Subject: Air cylinder for washed-down food machines

We make parts for food and packaging machines and sell them through dealers. Machine builders ask us for a round air cylinder to push gates, flaps and guides on lines that are foamed and hosed down every day. We expect to sell 5,000 a year in this size: 32 mm bore, 125 mm stroke, double-acting.

At 6 bar it must move a guided load of 250 N either way. It must also carry 2.5 kg hung unguided on the end of the level rod. Supply is 1 to 10 bar, filtered to ISO 8573-1 class 7:4:4. Speed is up to 1 m/s with light loads. It has to stop softly at both ends with nothing to adjust, because dealers sell it from the shelf and nobody on the line will set it.

These interfaces are fixed. The rod end is a male M10x1.25, 22 mm long. The two air ports are G1/8, for fittings with hexagons up to 14 mm. At the rear, the machine has an eye 12 mm wide and up to 22 mm across, on a 10 mm pin. Builders clamp their own magnetic position switches on the body.

With the rod in, the pin centre to the shoulder behind the rod thread may be 310 mm at most. The body must pass through a 40 mm hole, without its fittings. Mass must stay under 1.1 kg.

Outside surfaces must withstand alkaline and acid foam, at Ra 0.8 or better, with inside corners of at least 3 mm radius. We can't accept copper alloys anywhere, or coatings that may flake. The range is -20 to 80 °C.

Dealers should be able to renew the parts that wipe and seal the rod from outside. The rest may be closed for life.

---

**What the air and the load ask**

1. **Forces.** The 32 mm bore has 804 mm² of area. That pushes with 483 N at 6 bar and 804 N at 10 bar, and 804 N is the static load case.

2. **A 12 mm rod.** It leaves 691 mm² for the return, so 415 N at 6 bar. The 250 N load uses 60% of that; I allow two thirds, to leave something for friction and acceleration. A 16 mm rod would leave 362 N, of which the load takes 69%. A 10 mm rod would leave no shoulder behind the M10 thread.
   - Buckling: with 425 mm from pin to rod tip, the Euler load is π² × 193,000 × 1,000 / 425² = 10.5 kN, 13 times the push.
   - Hung load: 24.5 N acts 183 mm from the middle of the rod bush. That is 4.5 N m, or 27 MPa in the rod.
   - Guides: these stand 52 mm apart when extended, so the piston's guide takes 86 N and the bush 110 N. On 12 x 15 mm the bush sees 0.6 MPa.

**A shell with nowhere for foam to hide**

3. **Stainless steel outside.** Coated aluminium is lighter, but its coating may flake. The caps and rod are 316. The barrel is 304 tube, which resists chlorides less well; that stays open until it is tested, and 316 tube must replace it if it pits. It should be non-magnetic enough for the switches.

4. **Beads hold the caps.** Tie rods of 5 mm outside a 33.7 mm barrel would span at least 43.7 mm, over the 40 mm limit. Threading the barrel needs a wall of about 2 mm, which adds 180 g and takes the cylinder to 1.12 kg. Welding would heat the seals already inside. So a bead is rolled through the 0.85 mm wall into a groove in each cap.
   - Hoop stress at 10 bar is 1 × 32 / (2 × 0.85) = 19 MPa.
   - The bead reaches about 1 mm into the spigot. Its 95 mm² of projected area carries 804 N at 8.5 MPa, and the mean 0.9 kN of a cushioned stop at 9.5 MPa.
   - Outside, the bead has the 3 mm radius that the brief asks for.
   - The joint has no key. The rod turns freely in its seals, so the load puts almost no torque on it.

5. **The barrel O-ring sits near the joint.** Its groove starts 2 mm from the tube's end, outboard of the bead. A cone on the spigot fills the tube's lead-in. Only the butt joint and those 2 mm stay open to water.
   - Each cap comes down to the barrel in a cove of 3 mm radius; a straight cone would leave a sharp corner there.
   - The port spot faces rise at the same radius. With the ports 10 mm from the joint, their cutter would bite 0.3 mm into the shoulder that the barrel meets, so they stand at 11 mm. The rear spot face runs out through the end of its cap.

6. **The fork is one piece with the rear cap.** A screwed-on fork would add a thread and a gap. The slot is 12.3 mm wide. Its floor is 15.5 mm from the pin, which clears the middle of an eye of 11 mm radius by 4.5 mm. The slot's corners have a radius of 4 mm, so they begin 15.5 − 4 = 11.5 mm from the pin, beyond the eye. At 5.5 mm they would come within 0.06 mm of such an eye if its edges are sharp. Two plastic bushes carry the pin at 804 / (10 × 12) = 6.7 MPa.

**Stopping without a screw**

7. **Air cushions, then buffers.** With the 2.5 kg load, about 2.76 kg moves at 1 m/s and carries 1.4 J. I estimate that elastic buffers alone take 0.4 J. So an acetal sleeve on each side of the piston enters a lip seal in the cap and traps the exhaust air over 14.6 mm.
   - Mean braking force is 1.4 / 0.0146 = 96 N, plus the 483 N drive at 6 bar. On 603 mm² that is 9.6 bar. With a 10 bar supply it is 14.9 bar, or 0.9 kN on the cap. The seals are rated for 16 bar and peaks lie above the mean, so the pressure along the stroke has to be worked out, and the sleeve's grooves reshaped if it passes 16 bar. Then the peaks have to be tested.
   - Three tapering grooves in the sleeve let the air out. Two close in turn, and the third still leaves about 0.5 mm² at the end, so the piston gets home.
   - The cushion seal floats 0.6 mm. Trapped air presses it shut and incoming air lifts it, so it is also the check valve for starting.

**A piston that stays tight**

8. **Two aluminium halves.** They trap the switches' magnet and the guide ring between them, so neither has to pass over a land. The magnet is 2.85 mm from the outside of the barrel.

9. **Metal-only clamping.** Each half has a 2.5 mm hub that passes through the sleeve's 2.3 mm lip, so the nut's preload can't creep away through plastic. At 4.5 N m the preload is about 4.5 / (0.2 × 0.008) = 2.8 kN, against a 691 N pull at 10 bar.

**Rod seals that a dealer can reach**

10. **Everything goes in from the front.** The order is bush, rod seal, slotted M22x1 ring, scraper. The ring takes the air's push on the seal, (19² − 12²) × π/4 × 1 MPa = 170 N, and the scraper covers its slot. The scraper lies flush with the cap, since a proud edge would leave a corner round it, and its wiper rises from it at 3 mm radius. This stack and the cushion pocket behind it make the front cap 50 mm long.

**Making 5,000 a year**

- **Caps, cap ring, rod, piston halves, nut:** turned from bar, with slots, flats and ports milled. Castings would still need every seal seat turned.
- **Barrel:** drawn tube, cut 1 mm long because each bead draws in 0.5 mm, then chamfered, honed and polished.
- **Cushion sleeves, buffers, guide ring:** injection-moulded in acetal, TPU and PA6, with draft. The sleeve's lip is reamed for its press fit.
- **Scraper:** compression-moulded FKM.
- **Bought:** polyurethane piston, rod and cushion seals, O-rings, plastic bushes and a bonded ferrite magnet. There are no cables. Hoses fit the two ports, which are in line 202 mm apart.

**Closing it up**

1. Fit a seal, a buffer and a cushion sleeve to each piston half.
2. Stack the front half, O-ring, magnet, guide ring and rear half on the rod. Tighten the nut with threadlocker, holding the rod by its flats.
3. Load the front cap from the front. Tighten the ring to 3 N m on food-grade paste, since stainless threads can gall.
4. Press the pivot bushes in from outside, against a block in the slot.
5. Fit a cushion seal and an O-ring to each cap.
6. Grease the bore, push in the piston and slide the front cap over the protected rod thread. Add the rear cap.
7. Line up the ports, press the caps home and roll both beads under that load. Then test for leaks, stroke and cushioning.

For service, pull out the scraper, unscrew the ring with a slotted tube over the rod and change the seal. Hold the front cap, not the barrel, because the beads have no key.

**Against the brief**

- **Bore and stroke:** met. 180 mm of barrel less two 12 mm spigots and 31 mm of piston leaves 125 mm.
- **250 N guided load:** met on force, with 483 N out and 415 N in; seal friction to be tested.
- **2.5 kg hung load:** met in the rod, at 27 MPa by the bush. Its 8 mm stub sees 29 MPa of bending (86 N × 17 mm) on top of 56 MPa of preload; the bar yields at 380 MPa. Wear of the rod bush and bending of the rolled joints and the fork are to be tested. If the rear pin lies level, the cylinder can't carry this load alone; the buyer has to say whether the machine can hold the barrel up. If the pin is upright, the fork and its bushes take 24.5 N × 425 mm = 10.4 N m besides the cylinder's own weight, and their stresses are still to be worked out.
- **1 to 10 bar, air of class 7:4:4:** met in the barrel wall, at 19 MPa, or 28 MPa at the cushions' mean 14.9 bar, against about 205 MPa yield; the rolled joint, starting at 1 bar and seal life in such air are to be tested.
- **1 m/s and soft stops:** to be tested, once the cushions' pressure along the stroke is worked out.
- **Length and diameter:** met, at 278 mm of 310 mm and 36 mm for the 40 mm hole.
- **Mass:** met, at about 940 g of 1,100 g from the volumes of the pieces; to be weighed.
- **Eye:** met up to 22 mm across, even with sharp edges: it reaches 11 mm from the pin, and the slot's corners begin at 11.5 mm.
- **Rod thread, ports and pin:** met. The 17.2 mm spot faces clear a 14 mm hexagon, 16.2 mm over its corners.
- **Magnetic switches:** to be tested through the barrel.
- **No copper alloys or coatings:** met; all pieces are uncoated stainless steel, aluminium, plastic, rubber or ferrite.
- **Ra 0.8:** the outside metal is polished; its roughness is to be measured.
- **3 mm inside corners:** missed at the neck behind the rod thread and the countersinks of the pivot bushes. The beads, the caps' coves, port spot faces, wiper's root, fork root and rod flats meet it. The missed corners are still in the model and can hold foam and dirt, so they must be reshaped to 3 mm before release. The room for that has to be worked out:
   - A neck of 3 mm radius would be 4.6 mm wide instead of 2.65 mm. It would cost 2 mm of full thread and the flat of the shoulder, and the rod end is fixed, so the buyer has to agree.
   - Flats on the fork would let the pivot bushes lie flush, but would thin its prongs from 7.9 to 6 mm. Their bending has to allow that.
- **Foam and -20 to 80 °C:** to be tested, above all the 304 barrel, the FKM scraper and barrel O-rings in the cold and in alkaline foam, and the acetal pivot bushes, since strong acids attack acetal. A piece that fails needs another material. Class 4 air may have a dew point of 3 °C, so water can condense inside below that and freeze below 0 °C; the buyer must be asked for drier air in the cold.
- **Renewable rod seals:** access is met; the change itself is to be tested. A worn piston seal means a new cylinder, which is the price of the smooth joint.

design.py (build123d, millimetres) builds the pieces and their assembly, and ends with product, the parts list, where each made piece names the folder of its shop programs. Its other words: bodies: what moves as one, the first standing still; joins: how the copies of a body hold; joints: a tree, each at 0 in the pose drawn; stops: copies that meet at the end of a range; order: each copy with the way it comes from, and how far; show: about six seconds of the product at work; stands: false if it is held, hung or bolted down; mounted: what a wall, door or bench holds; set: formed after fitting; part_of: the larger machine; yearly: how many are made in a year; spec: the ratings, loads, sizes and flows of such a product; drives: what moves each axis; tools: tool points with their payload.

FILE: design.py
"""Hygienic stainless steel round cylinder: double-acting, 32 bore x 125 stroke, self-adjusting cushions, rear fork."""

import math

from build123d import *


BORE, STROKE = 32, 125
EXTENDED = 29  # how far the rod stands out of its retracted place
WORKING_BAR, MOST_BAR = 6, 10
LEAD, EDGE = 0.3, 0.2  # lead-in of bores and seats, broken edge
SEAL_RAMP, SNAP_RAMP = 20, 30  # angles of a lead-in that a seal passes or a bush is pressed in by, and of a cone that snaps
CORD, CORD_ROOM, CORD_GROOVE = 1.5, 1.2, 2.15  # cord of every O-ring; depth at 20% squeeze and width of the caps' grooves
BUSH_TIGHT, BUSH_LEAD = 0.08, 0.8  # plastic bushes come oversize for an H7 seat
BUSH_PLAY = 0.04  # their bore comes oversize too, and closes to this much over its size (E10) once they are pressed in
DRILL_POINT = 140

# Barrel, with a bead rolled into each cap while the caps are pressed home against its ends
BARREL_D = 33.7
WALL = (BARREL_D - BORE) / 2
BEAD_AT, BEAD_R, BEAD_DEEP, BEAD_BLEND = 7.5, 3, 1, 0.8  # R3 is the least inside corner that washes clean
BEAD_CENTRE = BARREL_D / 2 - BEAD_DEEP + BEAD_R
BEAD_DRAW = 0.5  # the length of tube that each bead draws in
BARREL_LEAD = 1.6  # the mouth is wider than the fitted piston seals and O-rings

# What both caps share; z = 0 at the shoulder that the barrel meets, the spigot toward +z
CAP_D, COVE_R = 36, 3  # coves of that radius run down to the barrel and to the port's spot face
PORT_D, PORT_PITCH = 9.73, 0.907  # G1/8 to ISO 228
PORT_AT, PORT_SINK = 11, 10.4  # far enough back for the spot face's cove to miss the shoulder
SPOT_D, SPOT_HIGH = 17.2, 16.2  # the wide spot face of ISO 1179-1, which clears a fitting's hexagon of 14
SPIGOT_D, SPIGOT_L, SPIGOT_LEAD = BORE - 0.05, 12, 1  # a cone at its root fills the barrel's lead-in
BARREL_ORING, BARREL_ORING_AT = 29.5, 2  # right behind that cone, so that wash water reaches neither spigot nor bead
POCKET_D, POCKET_DEEP = 17, 28  # takes the cushion sleeve and meets the port
MOUTH_D, SEAT_D = 21, 24  # mouth and groove of the cushion seal
MOUTH_L, SEAT_W = 1.5, 5  # their lengths

# Front cap, unbroken outside; bush, rod seal, cap ring and scraper go straight in from the front, in that order
FRONT_L, RIM_R = 50, 2.5  # front face to shoulder; rounded rim
GLAND_AT, GLAND_D, GLAND_W = 2, 25.6, 3.15  # the scraper's groove
RELIEF_D, RELIEF_W = 22.4, 2  # behind the ring's thread
ROD_SEAL_D, ROD_SEAL_ROOM, ROD_SEAL_LEAD = 19, 4.5, 1.2  # open seat of the rod seal, between the ring and the bush's flange
BUSH_D, BUSH_L, BUSH_FLANGE, BUSH_T = 14, 15, 18, 1  # flanged plain bush 12 x 14 x 15

# Cap ring, the front cap's second part: it lies under the scraper and takes the air's push on the rod seal; z = 0 at its slotted face
RING_THREAD, RING_PITCH, RING_CHAMFER = 22, 1, 0.6  # M22x1, 3 N m on food-grade paste, before the cap meets the barrel
RING_L, RING_BORE = 6.5, 13  # up to its shoulder
RING_NOSE_D, RING_NOSE_L = ROD_SEAL_D - 0.1, 1.5  # its pilot in the rod seal's seat
RING_SLOT_W, RING_SLOT_DEEP = 3, 1.5  # for a blade, or a slotted tube over the rod

# Scraper; z = 0 at the front face
SCRAPER_D = 23.5  # its face is flush with the cap's
WIPER_ROOT, WIPER_PROUD, WIPER_R = 17, 2, 3  # the wiper rises from that face at that radius
SCRAPER_TIGHT, SCRAPER_HOLLOW = 0.4, 17  # oversize in the cap's mouth; the hollow back lets it give
SCRAPER_BARB, SCRAPER_LEAD = 24.9, 1.8  # its cone is narrower than the mouth at the back, and snaps into the groove

# Rear cap with its fork, for the machine's 10 mm pin (CD of ISO 15552 for the 32 bore) and an eye 12 wide and up to 22 across
REAR_L, REAR_RIM = 20, 0.8
EYE_W, EYE_PLAY = 12, 0.3
FORK_D, FORK_L, FORK_GAP, FORK_EDGE = 28, 26, EYE_W + EYE_PLAY, 0.5
FORK_BLEND, SLOT_AT, SLOT_R = 3, 1.5, 4  # the slot's corners begin beyond the eye
PIVOT_AT, PIVOT_D = 17, 10  # behind the rear face
PIVOT_BUSH_D, PIVOT_BUSH_L = 12, 6  # plain bush 10 x 12 x 6, pressed in from outside against a block in the gap
PIVOT_SINK = 15.2  # leads in all round on the curved prong

# Piston rod, from cold-drawn bar of 380 MPa yield, bought centreless-ground to h6; z = 0 at the shoulder behind its thread
ROD_D, ROD_PLAY = 12, 0.05
TIP_D, TIP_PITCH, TIP_L, TIP_CHAMFER = 10, 1.25, 22, 0.9  # M10x1.25 x 22, the ISO 4395 rod end
TIP_NECK, TIP_NECK_W = 8.2, 2.65
FLATS, FLATS_L, FLATS_R = 10, 5, 3
ROD_LEAD, ROD_LEAD_D = 1.5, 10.8  # smaller than the free lips that pass it
ROD_PROUD = 11  # retracted hard on the buffer, the flats stay clear of the scraper
STUB_D, STUB_PLAY, STUB_PITCH, CENTRE_D = 8, 0.03, 1.25, 3  # seat of the piston, ending in M8 and a centre hole
STUB_PAST, STUB_THREAD_L = 13.5, 17  # 1.5 diameters of full thread stand in the nut

# Piston nut, tightened with 4.5 N m; z = 0 on its clamping face
NUT_AF, NUT_D, NUT_CHAMFER = 13, 14, 0.7  # its corners are turned off to pass the cushion seal
NUT_SHANK_L, NUT_L, NUT_THREAD_L, NUT_CORE = 18, 23, 17, 6.8

# Piston half; z = 0 where the halves meet
PISTON_D = 31
VEE = 1.5  # the two chamfers crush the centre O-ring against the rod
MAGNET_D, MAGNET_BORE, MAGNET_T = 28, 18, 4
MAGNET_SEAT, MAGNET_STEP = MAGNET_BORE - 0.3, MAGNET_T / 2 + 0.1
GUIDE_BORE, GUIDE_W, GUIDE_SPLIT, GUIDE_PLAY = 29, 7, 2, 0.1
GUIDE_SEAT, GUIDE_STEP = GUIDE_BORE - GUIDE_PLAY, GUIDE_W / 2 + 0.1
SEAL_SEAT, SEAL_AT, SEAL_GROOVE = 24, 5, 4
FLANGE_D, FLANGE_AT, FLANGE_LEAD = 28, 12, 2.5  # a low flange, whose cone spreads the seal as it is pushed on heel first
BUFFER_SEAT, BUFFER_GROOVE, BARB_D, BARB_LEAD = 18, 1.6, 19.5, 0.6
SLEEVE_BORE, SLEEVE_TIGHT = 11, 0.08  # the cushion sleeve's reamed lip is pressed onto the hub
HUB_D, HUB_AT, HUB_L = SLEEVE_BORE + SLEEVE_TIGHT, 14.5, 2.5

# Seals, buffers and cushion sleeves at their free sizes
LIP_T, LIP_BITE = 0.9, 0.3
LIP_BEVEL, WIPER_BITE = 0.5, 0.4  # a lip's end is bevelled back from its sealing edge, so that it finds a lead-in
HEEL_T, HEEL_GAP, HEEL_EDGE, CUP_W, CUP_R = 1.5, 0.3, 0.4, 0.8, 0.3
PISTON_SEAL_W, ROD_SEAL_W = 3.6, 4.2
CUSHION_D, CUSHION_FLOAT = 23, 0.6  # the cushion seal is clear of its groove outside, and floats that far along it
CUSHION_FACE, CUSHION_RIDGE = 20.4, 0.3  # the ridge on its heel is the check valve's face, and leads it into the mouth
STUDS, STUD_W, STUD_HIGH = 6, 3, 1  # hold it off the mouth's wall, so that incoming air passes between them
BUFFER_D, BUFFER_T, BUFFER_BORE = 27, 3.5, 20
BUFFER_LIP_D, BUFFER_LIP_T = BUFFER_SEAT - 0.4, BUFFER_GROOVE - 0.2
NOTCHES, NOTCH_W, NOTCH_DEEP = 4, 2.5, 0.8  # let air past a buffer that lies on its cap
SLEEVE_D, SLEEVE_L, SLEEVE_INSIDE = 16, 20, 12.1
SLEEVE_LIP = HUB_L - 0.2  # caught by the rod's shoulder or the nut, which clamp metal only
NOSE_D, NOSE_L = 14, 2.5
VENTS, VENT_R, VENT_DEEP = (10, 16, 30), 1.2, 1  # run-outs from the nose: two close in turn, the third lets the piston home
DRAFT, SPLIT_DRAFT, SOFT_DRAFT = 0.5, 1, 2

# Lengths and stations that follow
RING_AT = GLAND_AT + GLAND_W
RING_FLOOR = RING_AT + RING_L
ROD_SEAL_AT = RING_FLOOR + RING_NOSE_L
BUSH_AT = ROD_SEAL_AT + ROD_SEAL_ROOM + BUSH_T
SEAT_AT = SPIGOT_L - MOUTH_L - SEAT_W
HALF_L = HUB_AT + HUB_L
BUFFER_FACE = FLANGE_AT + BUFFER_T
BARREL_L = 2 * SPIGOT_L + 2 * BUFFER_FACE + STROKE
REAR_AT = FRONT_L + BARREL_L
ROD_AT = -ROD_PROUD - EXTENDED
PISTON_AT = REAR_AT - SPIGOT_L - BUFFER_FACE - EXTENDED
ROD_L = PISTON_AT - HALF_L - ROD_AT
STUB_L = 2 * HALF_L + STUB_PAST

UPWARD = (Align.CENTER, Align.CENTER, Align.MIN)


def half_section(*corners):
    """Half of a round piece's section, from its corners as (diameter, z)."""
    with BuildSketch(Plane.XZ) as section:
        Polygon(*[(d / 2, z) for d, z in corners], align=None)
    return section.sketch


def circle_at(piece, d, z):
    """The round edge of that diameter at that height."""
    return [e for e in piece.edges().filter_by(GeomType.CIRCLE) if abs(2 * e.radius - d) < 1e-3 and abs(e.arc_center.Z - z) < 1e-3]


def taper(length, degrees):
    """What a cone of that half angle gains in diameter."""
    return 2 * length * math.tan(math.radians(degrees))


def point(d, angle=DRILL_POINT):
    """Length of a drill's point."""
    return d / taper(1, angle / 2)


def tube_wall(more=0):
    """Corners of the tube's wall, with a lead-in at each end, and that much longer there."""
    mouth, start, end = BORE + taper(BARREL_LEAD, SEAL_RAMP), -more, BARREL_L + more
    return (mouth, start), (BARREL_D, start), (BARREL_D, end), (mouth, end), (BORE, end - BARREL_LEAD), (BORE, start + BARREL_LEAD)


def make_barrel_blank():
    """The tube before its beads are rolled."""
    with BuildPart() as tube:
        revolve(half_section(*tube_wall(BEAD_DRAW)))
    return tube.part


def make_barrel():
    beads = [(BEAD_CENTRE, BEAD_AT), (BEAD_CENTRE, BARREL_L - BEAD_AT)]
    with BuildPart() as barrel:
        with BuildSketch(Plane.XZ) as wall:
            with Locations(*beads):
                Circle(BEAD_R + WALL)
            Rectangle(BORE / 2, BARREL_L, align=Align.MIN, mode=Mode.INTERSECT)
            Polygon(*[(d / 2, z) for d, z in tube_wall()], align=None)
            with Locations(*beads):
                Circle(BEAD_R, mode=Mode.SUBTRACT)
            fillet(wall.vertices().group_by(Axis.X)[-1].sort_by(Axis.Y)[1:-1], BEAD_BLEND)
        revolve()
    return barrel.part


def cap_blank(length):
    """What both caps have."""
    root, far = BORE - 2 * CORD_ROOM, BARREL_ORING_AT + CORD_GROOVE
    floor = SPIGOT_L - POCKET_DEEP
    with BuildPart() as cap:
        # Body and spigot
        revolve(half_section(
            (0, -length), (CAP_D, -length), (CAP_D, 0), (SPIGOT_D + taper(BARREL_LEAD, SEAL_RAMP), 0),
            (SPIGOT_D, BARREL_LEAD), (SPIGOT_D, SPIGOT_L - SPIGOT_LEAD), (SPIGOT_D - taper(SPIGOT_LEAD, SEAL_RAMP), SPIGOT_L), (0, SPIGOT_L)))
        # Cove down to the barrel
        Torus(BARREL_D / 2 + COVE_R, COVE_R, mode=Mode.SUBTRACT)
        # Grooves for the barrel's bead and O-ring
        with Locations((0, 0, BEAD_AT)):
            Torus(BEAD_CENTRE, BEAD_R + WALL, mode=Mode.SUBTRACT)
        revolve(half_section((root, BARREL_ORING_AT), (CAP_D, BARREL_ORING_AT), (CAP_D, far), (root, far)), mode=Mode.SUBTRACT)
        # Cushion pocket with the groove of its seal
        revolve(half_section(
            (0, floor - point(POCKET_D)), (POCKET_D, floor), (POCKET_D, SEAT_AT), (SEAT_D, SEAT_AT), (SEAT_D, SEAT_AT + SEAT_W),
            (MOUTH_D, SEAT_AT + SEAT_W), (MOUTH_D, SPIGOT_L), (0, SPIGOT_L)), mode=Mode.SUBTRACT)
        chamfer(circle_at(cap, MOUTH_D, SPIGOT_L), LEAD)
    return cap.part


def cut_port(cap):
    """Either cap with its recessed port, which comes last because it runs out over the rear cap's rim."""
    port = Plane((0, SPOT_HIGH, -PORT_AT), z_dir=(0, 1, 0))
    with BuildPart() as spot:
        with Locations(port):
            Cylinder(SPOT_D / 2 + COVE_R, CAP_D / 2, align=UPWARD)
        fillet(spot.edges().group_by(Axis.Y)[0], COVE_R)
    with BuildPart() as ported:
        add(cap)
        add(spot.part, mode=Mode.SUBTRACT)
        with Locations(port):
            CounterSinkHole(PORT_D / 2, PORT_SINK / 2, SPOT_HIGH, 90)
    return ported.part


def make_front_cap():
    relief_at = RING_FLOOR - RELIEF_W
    with BuildPart() as cap:
        add(cap_blank(FRONT_L))
        fillet(circle_at(cap, CAP_D, -FRONT_L), RIM_R)
        # From the front: the scraper's mouth and groove, the ring's thread and relief, the rod seal's seat
        revolve(Pos(0, 0, -FRONT_L) * half_section(
            (0, 0), (SCRAPER_D, 0), (SCRAPER_D, GLAND_AT), (GLAND_D, GLAND_AT), (GLAND_D, RING_AT),
            (RING_THREAD, RING_AT), (RING_THREAD, relief_at), (RELIEF_D, relief_at), (RELIEF_D, RING_FLOOR),
            (ROD_SEAL_D + taper(ROD_SEAL_LEAD, SEAL_RAMP), RING_FLOOR), (ROD_SEAL_D, RING_FLOOR + ROD_SEAL_LEAD), (ROD_SEAL_D, BUSH_AT),
            (0, BUSH_AT)), mode=Mode.SUBTRACT)
        chamfer(circle_at(cap, SCRAPER_D, -FRONT_L), EDGE)
        # Seat of the rod bush
        with Locations(Plane((0, 0, BUSH_AT - FRONT_L), z_dir=(0, 0, -1))):
            CounterSinkHole(BUSH_D / 2, BUSH_D / 2 + LEAD, FRONT_L - BUSH_AT, 90)
    return cut_port(cap.part)


def make_cap_ring():
    end = RING_L + RING_NOSE_L
    with BuildPart() as ring:
        revolve(half_section((RING_BORE, 0), (RING_THREAD, 0), (RING_THREAD, RING_L), (RING_NOSE_D, RING_L), (RING_NOSE_D, end), (RING_BORE, end)))
        chamfer(circle_at(ring, RING_THREAD, 0) + circle_at(ring, RING_THREAD, RING_L), RING_CHAMFER)
        chamfer(circle_at(ring, RING_NOSE_D, end) + circle_at(ring, RING_BORE, end) + circle_at(ring, RING_BORE, 0), EDGE)
        # Driving slot
        Box(CAP_D, RING_SLOT_W, RING_SLOT_DEEP, align=UPWARD, mode=Mode.SUBTRACT)
    return ring.part


def make_rear_cap():
    tip = -REAR_L - FORK_L
    with BuildPart() as cap:
        add(cap_blank(REAR_L))
        # Round boss of the fork
        with Locations((0, 0, tip)):
            Cylinder(FORK_D / 2, FORK_L, align=UPWARD)
        fillet(circle_at(cap, FORK_D, -REAR_L), FORK_BLEND)
        fillet(circle_at(cap, CAP_D, -REAR_L), REAR_RIM)
        chamfer(circle_at(cap, FORK_D, tip), FORK_EDGE)
        # Slot, with a lead-in for the machine's eye
        with BuildSketch(Plane.XZ):
            with Locations((0, -REAR_L - SLOT_AT)):
                RectangleRounded(FORK_GAP, 2 * FORK_L, SLOT_R, align=(Align.CENTER, Align.MAX))
            with Locations((0, tip)):
                RegularPolygon(FORK_GAP / 2 + FORK_EDGE, 4)
        extrude(amount=CAP_D, both=True, mode=Mode.SUBTRACT)
        # Seats of the pivot bushes, which go in from outside
        pin = Pos(0, 0, -REAR_L - PIVOT_AT)
        with Locations(*[pin * Plane((side * FORK_D / 2, 0, 0), z_dir=(side, 0, 0)).location for side in (-1, 1)]):
            CounterSinkHole(PIVOT_BUSH_D / 2, PIVOT_SINK / 2, FORK_D / 2, 90)
    return cut_port(cap.part)


def make_piston_rod():
    running, stub, end = ROD_D - ROD_PLAY, STUB_D - STUB_PLAY, ROD_L + STUB_L
    with BuildPart() as rod:
        revolve(half_section(
            (0, -TIP_L), (TIP_D, -TIP_L), (TIP_D, -TIP_NECK_W), (TIP_NECK, -TIP_NECK_W), (TIP_NECK, 0), (ROD_LEAD_D, 0),
            (running, ROD_LEAD), (running, ROD_L), (stub, ROD_L), (stub, end), (CENTRE_D, end), (0, end - point(CENTRE_D, 60))))
        chamfer(circle_at(rod, TIP_D, -TIP_L) + circle_at(rod, stub, end), TIP_CHAMFER)
        # Spanner flats
        with BuildSketch(Plane.YZ):
            with Locations(*[(side * (FLATS + ROD_D) / 2, -TIP_NECK_W) for side in (-1, 1)]):
                RectangleRounded(ROD_D, TIP_NECK_W + FLATS_L + FLATS_R, FLATS_R, align=(Align.CENTER, Align.MIN))
        extrude(amount=ROD_D, both=True, mode=Mode.SUBTRACT)
    return rod.part


def make_piston_half():
    seal_end, barb_at = SEAL_AT + SEAL_GROOVE, FLANGE_AT + BUFFER_GROOVE
    with BuildPart() as half:
        revolve(half_section(
            (STUB_D, 0), (MAGNET_SEAT, 0), (MAGNET_SEAT, MAGNET_STEP), (GUIDE_SEAT, MAGNET_STEP), (GUIDE_SEAT, GUIDE_STEP),
            (PISTON_D, GUIDE_STEP), (PISTON_D, SEAL_AT), (SEAL_SEAT, SEAL_AT), (SEAL_SEAT, seal_end), (FLANGE_D, seal_end),
            (FLANGE_D, FLANGE_AT - FLANGE_LEAD), (FLANGE_D - taper(FLANGE_LEAD, SNAP_RAMP), FLANGE_AT), (BUFFER_SEAT, FLANGE_AT),
            (BUFFER_SEAT, barb_at), (BARB_D, barb_at), (BARB_D, HUB_AT), (HUB_D, HUB_AT), (HUB_D, HALF_L), (STUB_D, HALF_L)))
        chamfer(circle_at(half, STUB_D, 0), VEE)
        chamfer(circle_at(half, MAGNET_SEAT, 0) + circle_at(half, GUIDE_SEAT, MAGNET_STEP) + circle_at(half, STUB_D, HALF_L), LEAD)
        chamfer(circle_at(half, BARB_D, HUB_AT), BARB_LEAD)
        chamfer(circle_at(half, HUB_D, HALF_L) + circle_at(half, FLANGE_D, seal_end), EDGE)
    return half.part


def make_cushion_sleeve():
    body_l = SLEEVE_L - NOSE_L
    with BuildPart() as sleeve:
        revolve(half_section(
            (SLEEVE_BORE, 0), (SLEEVE_D, 0), (SLEEVE_D - taper(body_l, DRAFT), body_l), (NOSE_D, SLEEVE_L),
            (SLEEVE_INSIDE + taper(SLEEVE_L - SLEEVE_LIP, DRAFT), SLEEVE_L), (SLEEVE_INSIDE, SLEEVE_LIP), (SLEEVE_BORE, SLEEVE_LIP)))
        chamfer(circle_at(sleeve, SLEEVE_BORE, 0), LEAD)
        for k, length in enumerate(VENTS):
            slope = math.degrees(math.atan(VENT_DEEP / length))
            with Locations(Rot(0, 0, k * 360 / len(VENTS)) * Pos(SLEEVE_D / 2 + VENT_R, 0, SLEEVE_L - length) * Rot(0, -slope, 0)):
                Cylinder(VENT_R, length + NOSE_L, align=UPWARD, mode=Mode.SUBTRACT)
    return sleeve.part


def make_guide_ring():
    running, end, lean = BORE - GUIDE_PLAY, GUIDE_W / 2, taper(GUIDE_W / 2, DRAFT)
    with BuildPart() as ring:
        revolve(half_section(
            (GUIDE_BORE + lean, -end), (running - lean, -end), (running, 0), (running - lean, end), (GUIDE_BORE + lean, end), (GUIDE_BORE, 0)))
        chamfer(circle_at(ring, running - lean, -end) + circle_at(ring, running - lean, end), LEAD)
        # The split, with draft from the crown
        with BuildSketch(Plane.XZ):
            Trapezoid(GUIDE_SPLIT, end, 90 - SPLIT_DRAFT, align=(Align.CENTER, Align.MAX))
            mirror(about=Plane.XZ)
        extrude(amount=-BORE, mode=Mode.SUBTRACT)
    return ring.part


def u_cup(inside, outside, width):
    """A bought seal that works between two diameters: heel on z = 0, both lips toward +z."""
    bore, rim, middle = inside + 2 * HEEL_GAP, outside - 2 * HEEL_GAP, (inside + outside) / 2
    inner_edge, outer_edge, edge_at = inside - 2 * LIP_BITE, outside + 2 * LIP_BITE, width - LIP_BEVEL
    with BuildPart() as seal:
        revolve(half_section(
            (bore, 0), (rim, 0), (rim, HEEL_T / 2), (outer_edge, edge_at), (outer_edge - 2 * LIP_BEVEL, width), (outer_edge - 2 * LIP_T, width),
            (middle + CUP_W, HEEL_T), (middle - CUP_W, HEEL_T),
            (inner_edge + 2 * LIP_T, width), (inner_edge + 2 * LIP_BEVEL, width), (inner_edge, edge_at), (bore, HEEL_T / 2)))
        fillet(circle_at(seal, middle + CUP_W, HEEL_T) + circle_at(seal, middle - CUP_W, HEEL_T), CUP_R)
        chamfer(circle_at(seal, bore, 0), HEEL_EDGE)
    return seal.part


def make_piston_seal():
    return u_cup(SEAL_SEAT, BORE, PISTON_SEAL_W)


def make_rod_seal():
    return u_cup(ROD_D, ROD_SEAL_D, ROD_SEAL_W)


def make_cushion_seal():
    """A bought floating ring with one lip, and the cushion's check valve; heel on z = 0, lip and studs toward the chamber.

    The entering sleeve and the trapped air press its ridge on the groove's floor, which leaves only the vents open.
    Incoming air lifts it onto its studs, as it stands here, and flows under the ridge, round the rim and between the studs.
    """
    width = SEAT_W - CUSHION_FLOAT
    top, bore, edge, ridge = width - STUD_HIGH, SLEEVE_D + 2 * HEEL_GAP, SLEEVE_D - 2 * WIPER_BITE, CUSHION_FACE - 2 * CUSHION_RIDGE
    with BuildPart() as seal:
        revolve(half_section(
            (bore, CUSHION_RIDGE), (ridge - 2 * CUSHION_RIDGE, CUSHION_RIDGE), (ridge, 0), (CUSHION_FACE, 0),
            (CUSHION_D, point(CUSHION_D - CUSHION_FACE, 2 * SNAP_RAMP)), (CUSHION_D, width), (ridge, width), (bore + 2 * LIP_T + CUP_W, HEEL_T),
            (bore + 2 * LIP_T, HEEL_T), (edge + 2 * LIP_T, width), (edge + 2 * LIP_BEVEL, width), (edge, width - LIP_BEVEL), (bore, HEEL_T)))
        # Ways between the studs
        with BuildSketch(Plane.XY.offset(top)):
            Circle(SEAT_D / 2)
            Circle(bore / 2 + LIP_T, mode=Mode.SUBTRACT)
            with PolarLocations(CUSHION_D / 2, STUDS):
                Rectangle(CUSHION_D / 2, STUD_W, mode=Mode.SUBTRACT)
        extrude(amount=STUD_HIGH, mode=Mode.SUBTRACT)
    return seal.part


def make_buffer_ring():
    with BuildPart() as buffer:
        revolve(half_section(
            (BUFFER_LIP_D, 0), (BUFFER_D, 0), (BUFFER_D - taper(BUFFER_T, SOFT_DRAFT), BUFFER_T),
            (BUFFER_BORE + taper(BUFFER_T - BUFFER_LIP_T, SOFT_DRAFT), BUFFER_T), (BUFFER_BORE, BUFFER_LIP_T), (BUFFER_LIP_D, BUFFER_LIP_T)))
        with BuildSketch(Plane.XY.offset(BUFFER_T)):
            with PolarLocations(BUFFER_D / 2, NOTCHES):
                Rectangle(BUFFER_D / 2, NOTCH_W)
        extrude(amount=-NOTCH_DEEP, mode=Mode.SUBTRACT)
    return buffer.part


def make_scraper():
    """It wipes the rod and keeps wash water out; the air's pressure ends at the rod seal behind it."""
    lip, nose = ROD_D - 2 * WIPER_BITE, SCRAPER_D + SCRAPER_TIGHT
    with BuildPart() as scraper:
        revolve(half_section(
            (lip, -WIPER_PROUD), (lip + 2 * LIP_T, -WIPER_PROUD), (WIPER_ROOT, 0), (nose, 0), (nose, GLAND_AT),
            (SCRAPER_BARB, GLAND_AT), (SCRAPER_BARB, RING_AT - SCRAPER_LEAD), (SCRAPER_BARB - taper(SCRAPER_LEAD, SNAP_RAMP), RING_AT),
            (SCRAPER_HOLLOW, RING_AT), (ROD_D + 2 * HEEL_GAP, 0)))
        fillet(circle_at(scraper, WIPER_ROOT, 0), WIPER_R)
    return scraper.part


def plain_bush(shaft, seat, length, flange=None):
    """A bought plastic bush before it is pressed in: the body runs down from z = 0 to its lead-in, and a flange stands on z = 0."""
    outside, top = seat + BUSH_TIGHT, BUSH_T if flange else 0
    bore, end = round(math.sqrt((shaft + BUSH_PLAY)**2 + outside**2 - seat**2), 2), top - length
    head = [(flange, 0), (flange, top)] if flange else []
    with BuildPart() as bush:
        revolve(half_section((bore, end), (seat - taper(BUSH_LEAD, SEAL_RAMP), end), (outside, end + BUSH_LEAD), (outside, 0), *head, (bore, top)))
        chamfer(circle_at(bush, bore, top) + circle_at(bush, bore, end), EDGE)
    return bush.part


def make_rod_bush():
    return plain_bush(ROD_D, BUSH_D, BUSH_L, BUSH_FLANGE)


def make_pivot_bush():
    return plain_bush(PIVOT_D, PIVOT_BUSH_D, PIVOT_BUSH_L)


def make_ring_magnet():
    with BuildPart() as magnet:
        Cylinder(MAGNET_D / 2, MAGNET_T)
        Hole(MAGNET_BORE / 2)
    return magnet.part


def o_ring(bore):
    with BuildPart() as ring:
        Torus((bore + CORD) / 2, CORD / 2)
    return ring.part


def make_barrel_o_ring():
    return o_ring(BARREL_ORING)


def make_piston_o_ring():
    return o_ring(STUB_D)


def make_piston_nut():
    """A sleeve nut: its shank reaches through the rear cushion sleeve to the piston's hub."""
    shank = ROD_D - ROD_PLAY
    with BuildPart() as nut:
        with BuildSketch():
            RegularPolygon(NUT_AF / 2, 6, major_radius=False)
        extrude(amount=NUT_L)
        revolve(half_section(
            (NUT_CORE, NUT_L), (NUT_CORE, NUT_THREAD_L), (STUB_D, NUT_THREAD_L), (STUB_D, 0), (shank, 0), (shank, NUT_SHANK_L),
            (NUT_D, NUT_SHANK_L), (NUT_D, NUT_L - NUT_CHAMFER), (NUT_D - 2 * NUT_CHAMFER, NUT_L)), mode=Mode.INTERSECT)
        chamfer(circle_at(nut, STUB_D, 0) + circle_at(nut, NUT_CORE, NUT_L), LEAD)
    return nut.part


def on_axis(station, high=0):
    """A point that far behind the front face, and that high above the axis."""
    return [0, station, CAP_D / 2 + high]


if __name__ == "__main__":
    nose = Plane(on_axis(0), x_dir=(-1, 0, 0), z_dir=(0, 1, 0)).location
    turned = Rot(0, 180, 0)
    front, rear = nose * Pos(0, 0, FRONT_L), nose * Pos(0, 0, REAR_AT) * turned
    piston = nose * Pos(0, 0, PISTON_AT)
    caps, halves = (front, rear), (piston * turned, piston)
    prongs = [rear * Pos(0, 0, -REAR_L - PIVOT_AT) * Rot(0, way, 0) * Pos(0, 0, FORK_GAP / 2 + PIVOT_BUSH_L) for way in (-90, 90)]
    assembly = Compound(children=[
        front * make_barrel(),  # Barrel-1
        front * make_front_cap(),  # Front cap-1
        nose * Pos(0, 0, RING_AT) * make_cap_ring(),  # Cap ring-1
        rear * make_rear_cap(),  # Rear cap-1
        nose * make_scraper(),  # Scraper-1
        nose * Pos(0, 0, ROD_SEAL_AT) * make_rod_seal(),  # Rod seal-1
        nose * Pos(0, 0, BUSH_AT) * turned * make_rod_bush(),  # Rod bush-1
        *[cap * Pos(0, 0, BARREL_ORING_AT + CORD_GROOVE / 2) * make_barrel_o_ring() for cap in caps],  # Barrel O-ring
        *[cap * Pos(0, 0, SEAT_AT + CUSHION_FLOAT) * make_cushion_seal() for cap in caps],  # Cushion seal
        *[prong * make_pivot_bush() for prong in prongs],  # Pivot bush
        nose * Pos(0, 0, ROD_AT) * make_piston_rod(),  # Piston rod-1
        *[half * make_piston_half() for half in halves],  # Piston half
        *[half * Pos(0, 0, SEAL_AT) * make_piston_seal() for half in halves],  # Piston seal
        *[half * Pos(0, 0, FLANGE_AT) * make_buffer_ring() for half in halves],  # Buffer ring
        *[half * Pos(0, 0, HUB_AT) * make_cushion_sleeve() for half in halves],  # Cushion sleeve
        piston * make_piston_o_ring(),  # Piston O-ring-1
        piston * make_ring_magnet(),  # Ring magnet-1
        piston * make_guide_ring(),  # Guide ring-1
        piston * Pos(0, 0, HALF_L) * make_piston_nut(),  # Piston nut-1
    ])

AHEAD, BEHIND = [0, -1, 0], [0, 1, 0]
RETRACTED, OUT = -EXTENDED, STROKE - EXTENDED
TIP = on_axis(ROD_AT - TIP_L)
NEWTONS_A_BAR = math.pi / 4 * BORE**2 / 10
POLISHED, BEARING = "polished stainless steel", {"material": "acetal (POM)", "finish": "white plastic"}
SEAL = {"material": "TPU", "finish": "#2a6fc0 plastic"}
M22, M8 = {"d": RING_THREAD, "pitch": RING_PITCH}, {"d": STUB_D, "pitch": STUB_PITCH}


def both(*pieces):
    return [f"{piece}-{n}" for piece in pieces for n in (1, 2)]


def put(way, travel, *copies):
    """One step for each copy, all from the same side."""
    return [{"put": [copy], "from": way, "travel": travel} for copy in copies]


def air_way(port, chamber, stroke):
    """From a port, through the cap's pocket and past the cushion seal, to the piston's rim while the piston lies on that cap."""
    return {"of": "air", "bar": MOST_BAR, "in": on_axis(port, SPOT_HIGH - 1), "out": on_axis(chamber, (BORE + BUFFER_D) / 4), "open": {"stroke": stroke}}


product = {
    "name": "Hygienic stainless steel round cylinder 32 x 125 with rear fork",
    "yearly": 5000,
    "pieces": {
        "Barrel": {"folder": "barrel", "material": "stainless steel 304", "finish": POLISHED, "set": True},
        "Front cap": {"folder": "front_cap", "material": "stainless steel 316", "finish": POLISHED, "threads": [
            {"male": False, **M22, "from": [0, 0, RING_AT - FRONT_L], "to": [0, 0, RING_FLOOR - RELIEF_W - FRONT_L]}]},
        "Cap ring": {"folder": "cap_ring", "material": "stainless steel 316", "finish": "stainless steel", "threads": [
            {"male": True, **M22, "from": [0, 0, RING_L], "to": [0, 0, 0]}]},
        "Rear cap": {"folder": "rear_cap", "material": "stainless steel 316", "finish": POLISHED},
        "Piston rod": {"folder": "piston_rod", "material": "stainless steel 316", "finish": POLISHED, "threads": [
            {"male": True, **M8, "from": [0, 0, ROD_L + STUB_L], "to": [0, 0, ROD_L + STUB_L - STUB_THREAD_L]}]},
        "Piston half": {"folder": "piston_half", "material": "aluminium 6061-T6", "finish": "aluminium"},
        "Piston nut": {"folder": "piston_nut", "material": "aluminium 6061-T6", "finish": "aluminium", "threads": [
            {"male": False, **M8, "from": [0, 0, 0], "to": [0, 0, NUT_THREAD_L]}]},
        "Cushion sleeve": {"folder": "cushion_sleeve", "material": "acetal (POM)", "finish": "white plastic"},
        "Guide ring": {"folder": "guide_ring", "material": "PA6", "finish": "dark grey plastic"},  # graphite-filled polyamide
        "Buffer ring": {"folder": "buffer_ring", "material": "TPU", "finish": "#d8b860 plastic"},
        "Scraper": {"folder": "scraper", "material": "rubber FKM", "finish": "#6b452c rubber"},
        "Piston seal": {"bought": "pneumatic piston seal 24 x 32 x 3.6, polyurethane u-cup, food grade, 16 bar", **SEAL, "grams": 1.1},
        "Rod seal": {"bought": "pneumatic rod seal 12 x 19 x 4.2, polyurethane u-cup, food grade, 16 bar", **SEAL, "grams": 0.6},
        "Cushion seal": {"bought": "floating cushion seal 16 x 24 x 5, with check function, polyurethane, 16 bar", **SEAL, "grams": 0.7},
        "Rod bush": {"bought": "flanged plain bush 12 x 14 x 15, flange 18, food-grade plastic, bore E10 when pressed in", **BEARING, "grams": 1},
        "Pivot bush": {"bought": "plain bush 10 x 12 x 6, food-grade plastic, bore E10 when pressed in", **BEARING, "grams": 0.3},
        "Ring magnet": {"bought": "ring magnet 28 x 18 x 4, magnetised along, bonded ferrite", "material": "bonded ferrite", "finish": "black plastic", "grams": 5.2},
        "Barrel O-ring": {"bought": "ORING 29.5x1.5", "material": "rubber FKM"},
        "Piston O-ring": {"bought": "ORING 8x1.5", "material": "rubber NBR"},
    },
    "bodies": {
        "housing": ["Barrel-1", "Front cap-1", "Cap ring-1", "Rear cap-1", "Scraper-1", "Rod seal-1", "Rod bush-1",
                    *both("Barrel O-ring", "Cushion seal", "Pivot bush")],
        "piston rings": ["Guide ring-1", *both("Piston seal")],
        "rod": ["Piston rod-1", "Piston O-ring-1", "Ring magnet-1", "Piston nut-1", *both("Piston half", "Buffer ring", "Cushion sleeve")],
    },
    "joins": [
        *[["Barrel-1", cap, "crimp"] for cap in ("Front cap-1", "Rear cap-1")],  # rolled beads
        ["Rod bush-1", "Front cap-1", "press"],
        ["Scraper-1", "Front cap-1", "snap"],
        *[[bush, "Rear cap-1", "press"] for bush in both("Pivot bush")],
        *[[sleeve, half, "press"] for sleeve, half in zip(both("Cushion sleeve"), both("Piston half"))],
        *[[buffer, half, "snap"] for buffer, half in zip(both("Buffer ring"), both("Piston half"))],
        ["Piston nut-1", "Piston rod-1", "glue"],  # threadlocker in the tightened thread
    ],
    "joints": [
        {"name": "stroke", "type": "slide", "on": "housing", "moves": "piston rings", "at": on_axis(PISTON_AT), "axis": AHEAD, "range": [RETRACTED, OUT]},
        {"name": "spin", "type": "hinge", "on": "piston rings", "moves": "rod", "at": on_axis(PISTON_AT), "axis": AHEAD},
    ],
    "stops": [
        {"joint": "stroke", "at": OUT, "between": ["Buffer ring-1", "Front cap-1"]},
        {"joint": "stroke", "at": RETRACTED, "between": ["Buffer ring-2", "Rear cap-1"]},
    ],
    # Supply: compressed air at 1 to 10 bar, from the machine's 5/2 valve and dump valve; no cables, boards or sensors.
    # The magnet trips the machine's switches, which clamp on the barrel.
    "drives": [{"joint": "stroke", "by": ["Barrel-1", "Piston seal-2"], "rated": round(NEWTONS_A_BAR * WORKING_BAR),
                "peak": round(NEWTONS_A_BAR * MOST_BAR), "speed": 1000, "brake": False}],
    "tools": [{"on": "Piston rod-1", "at": TIP, "payload_kg": 2.5}],
    "order": [
        *[{"group": f"half {n}", "steps": [
            {"put": [f"Piston half-{n}"]}, *put(way, SLEEVE_L, f"Piston seal-{n}", f"Buffer ring-{n}", f"Cushion sleeve-{n}")]}
          for n, way in ((1, AHEAD), (2, BEHIND))],
        {"group": "piston", "steps": [
            {"put": ["Piston rod-1"]},
            *put(BEHIND, STUB_L + 5, "@half 1", "Piston O-ring-1", "Ring magnet-1", "Guide ring-1", "@half 2", "Piston nut-1")]},
        {"group": "front end", "steps": [
            {"put": ["Front cap-1"]},
            *put(AHEAD, BUSH_AT + BUSH_L, "Rod bush-1", "Rod seal-1", "Cap ring-1", "Scraper-1"),
            *put(BEHIND, SPIGOT_L, "Cushion seal-1", "Barrel O-ring-1")]},
        {"group": "rear end", "steps": [
            {"put": ["Rear cap-1"]},
            *[{"put": [bush], "from": [side, 0, 0], "travel": FORK_D / 2} for bush, side in zip(both("Pivot bush"), (-1, 1))],
            *put(AHEAD, SPIGOT_L, "Cushion seal-2", "Barrel O-ring-2")]},
        {"put": ["Barrel-1"]},
        # A fixture holds both caps in line by their ports while the beads are rolled
        *put(AHEAD, BARREL_L, "@piston", "@front end"),
        *put(BEHIND, 20, "@rear end"),
    ],
    "show": [
        {"move": {"stroke": OUT}, "seconds": 1.1},
        {"move": {"stroke": RETRACTED}, "seconds": 1.3},
        {"move": {"stroke": OUT}, "seconds": 1.3},
        {"move": {"spin": 360}, "seconds": 1.2},
        {"move": {"stroke": 0}, "seconds": 1.1},
    ],
    "stands": False,
    "mounted": both("Pivot bush"),
    "part_of": "food packaging machine",
    "spec": {
        "grams": 940,
        "mates": [["Front cap-1", "G1/8"], ["Rear cap-1", "G1/8"], ["Piston rod-1", "M10x1.25"]],
        "loads": [{"in": "Barrel-1", "bar": MOST_BAR}, {"on": "Piston rod-1", "newtons": round(NEWTONS_A_BAR * MOST_BAR), "way": BEHIND, "at": TIP}],
        "flows": [air_way(FRONT_L - PORT_AT, FRONT_L + SPIGOT_L + BUFFER_T, OUT), air_way(REAR_AT + PORT_AT, REAR_AT - SPIGOT_L - BUFFER_T, RETRACTED)],
    },
}
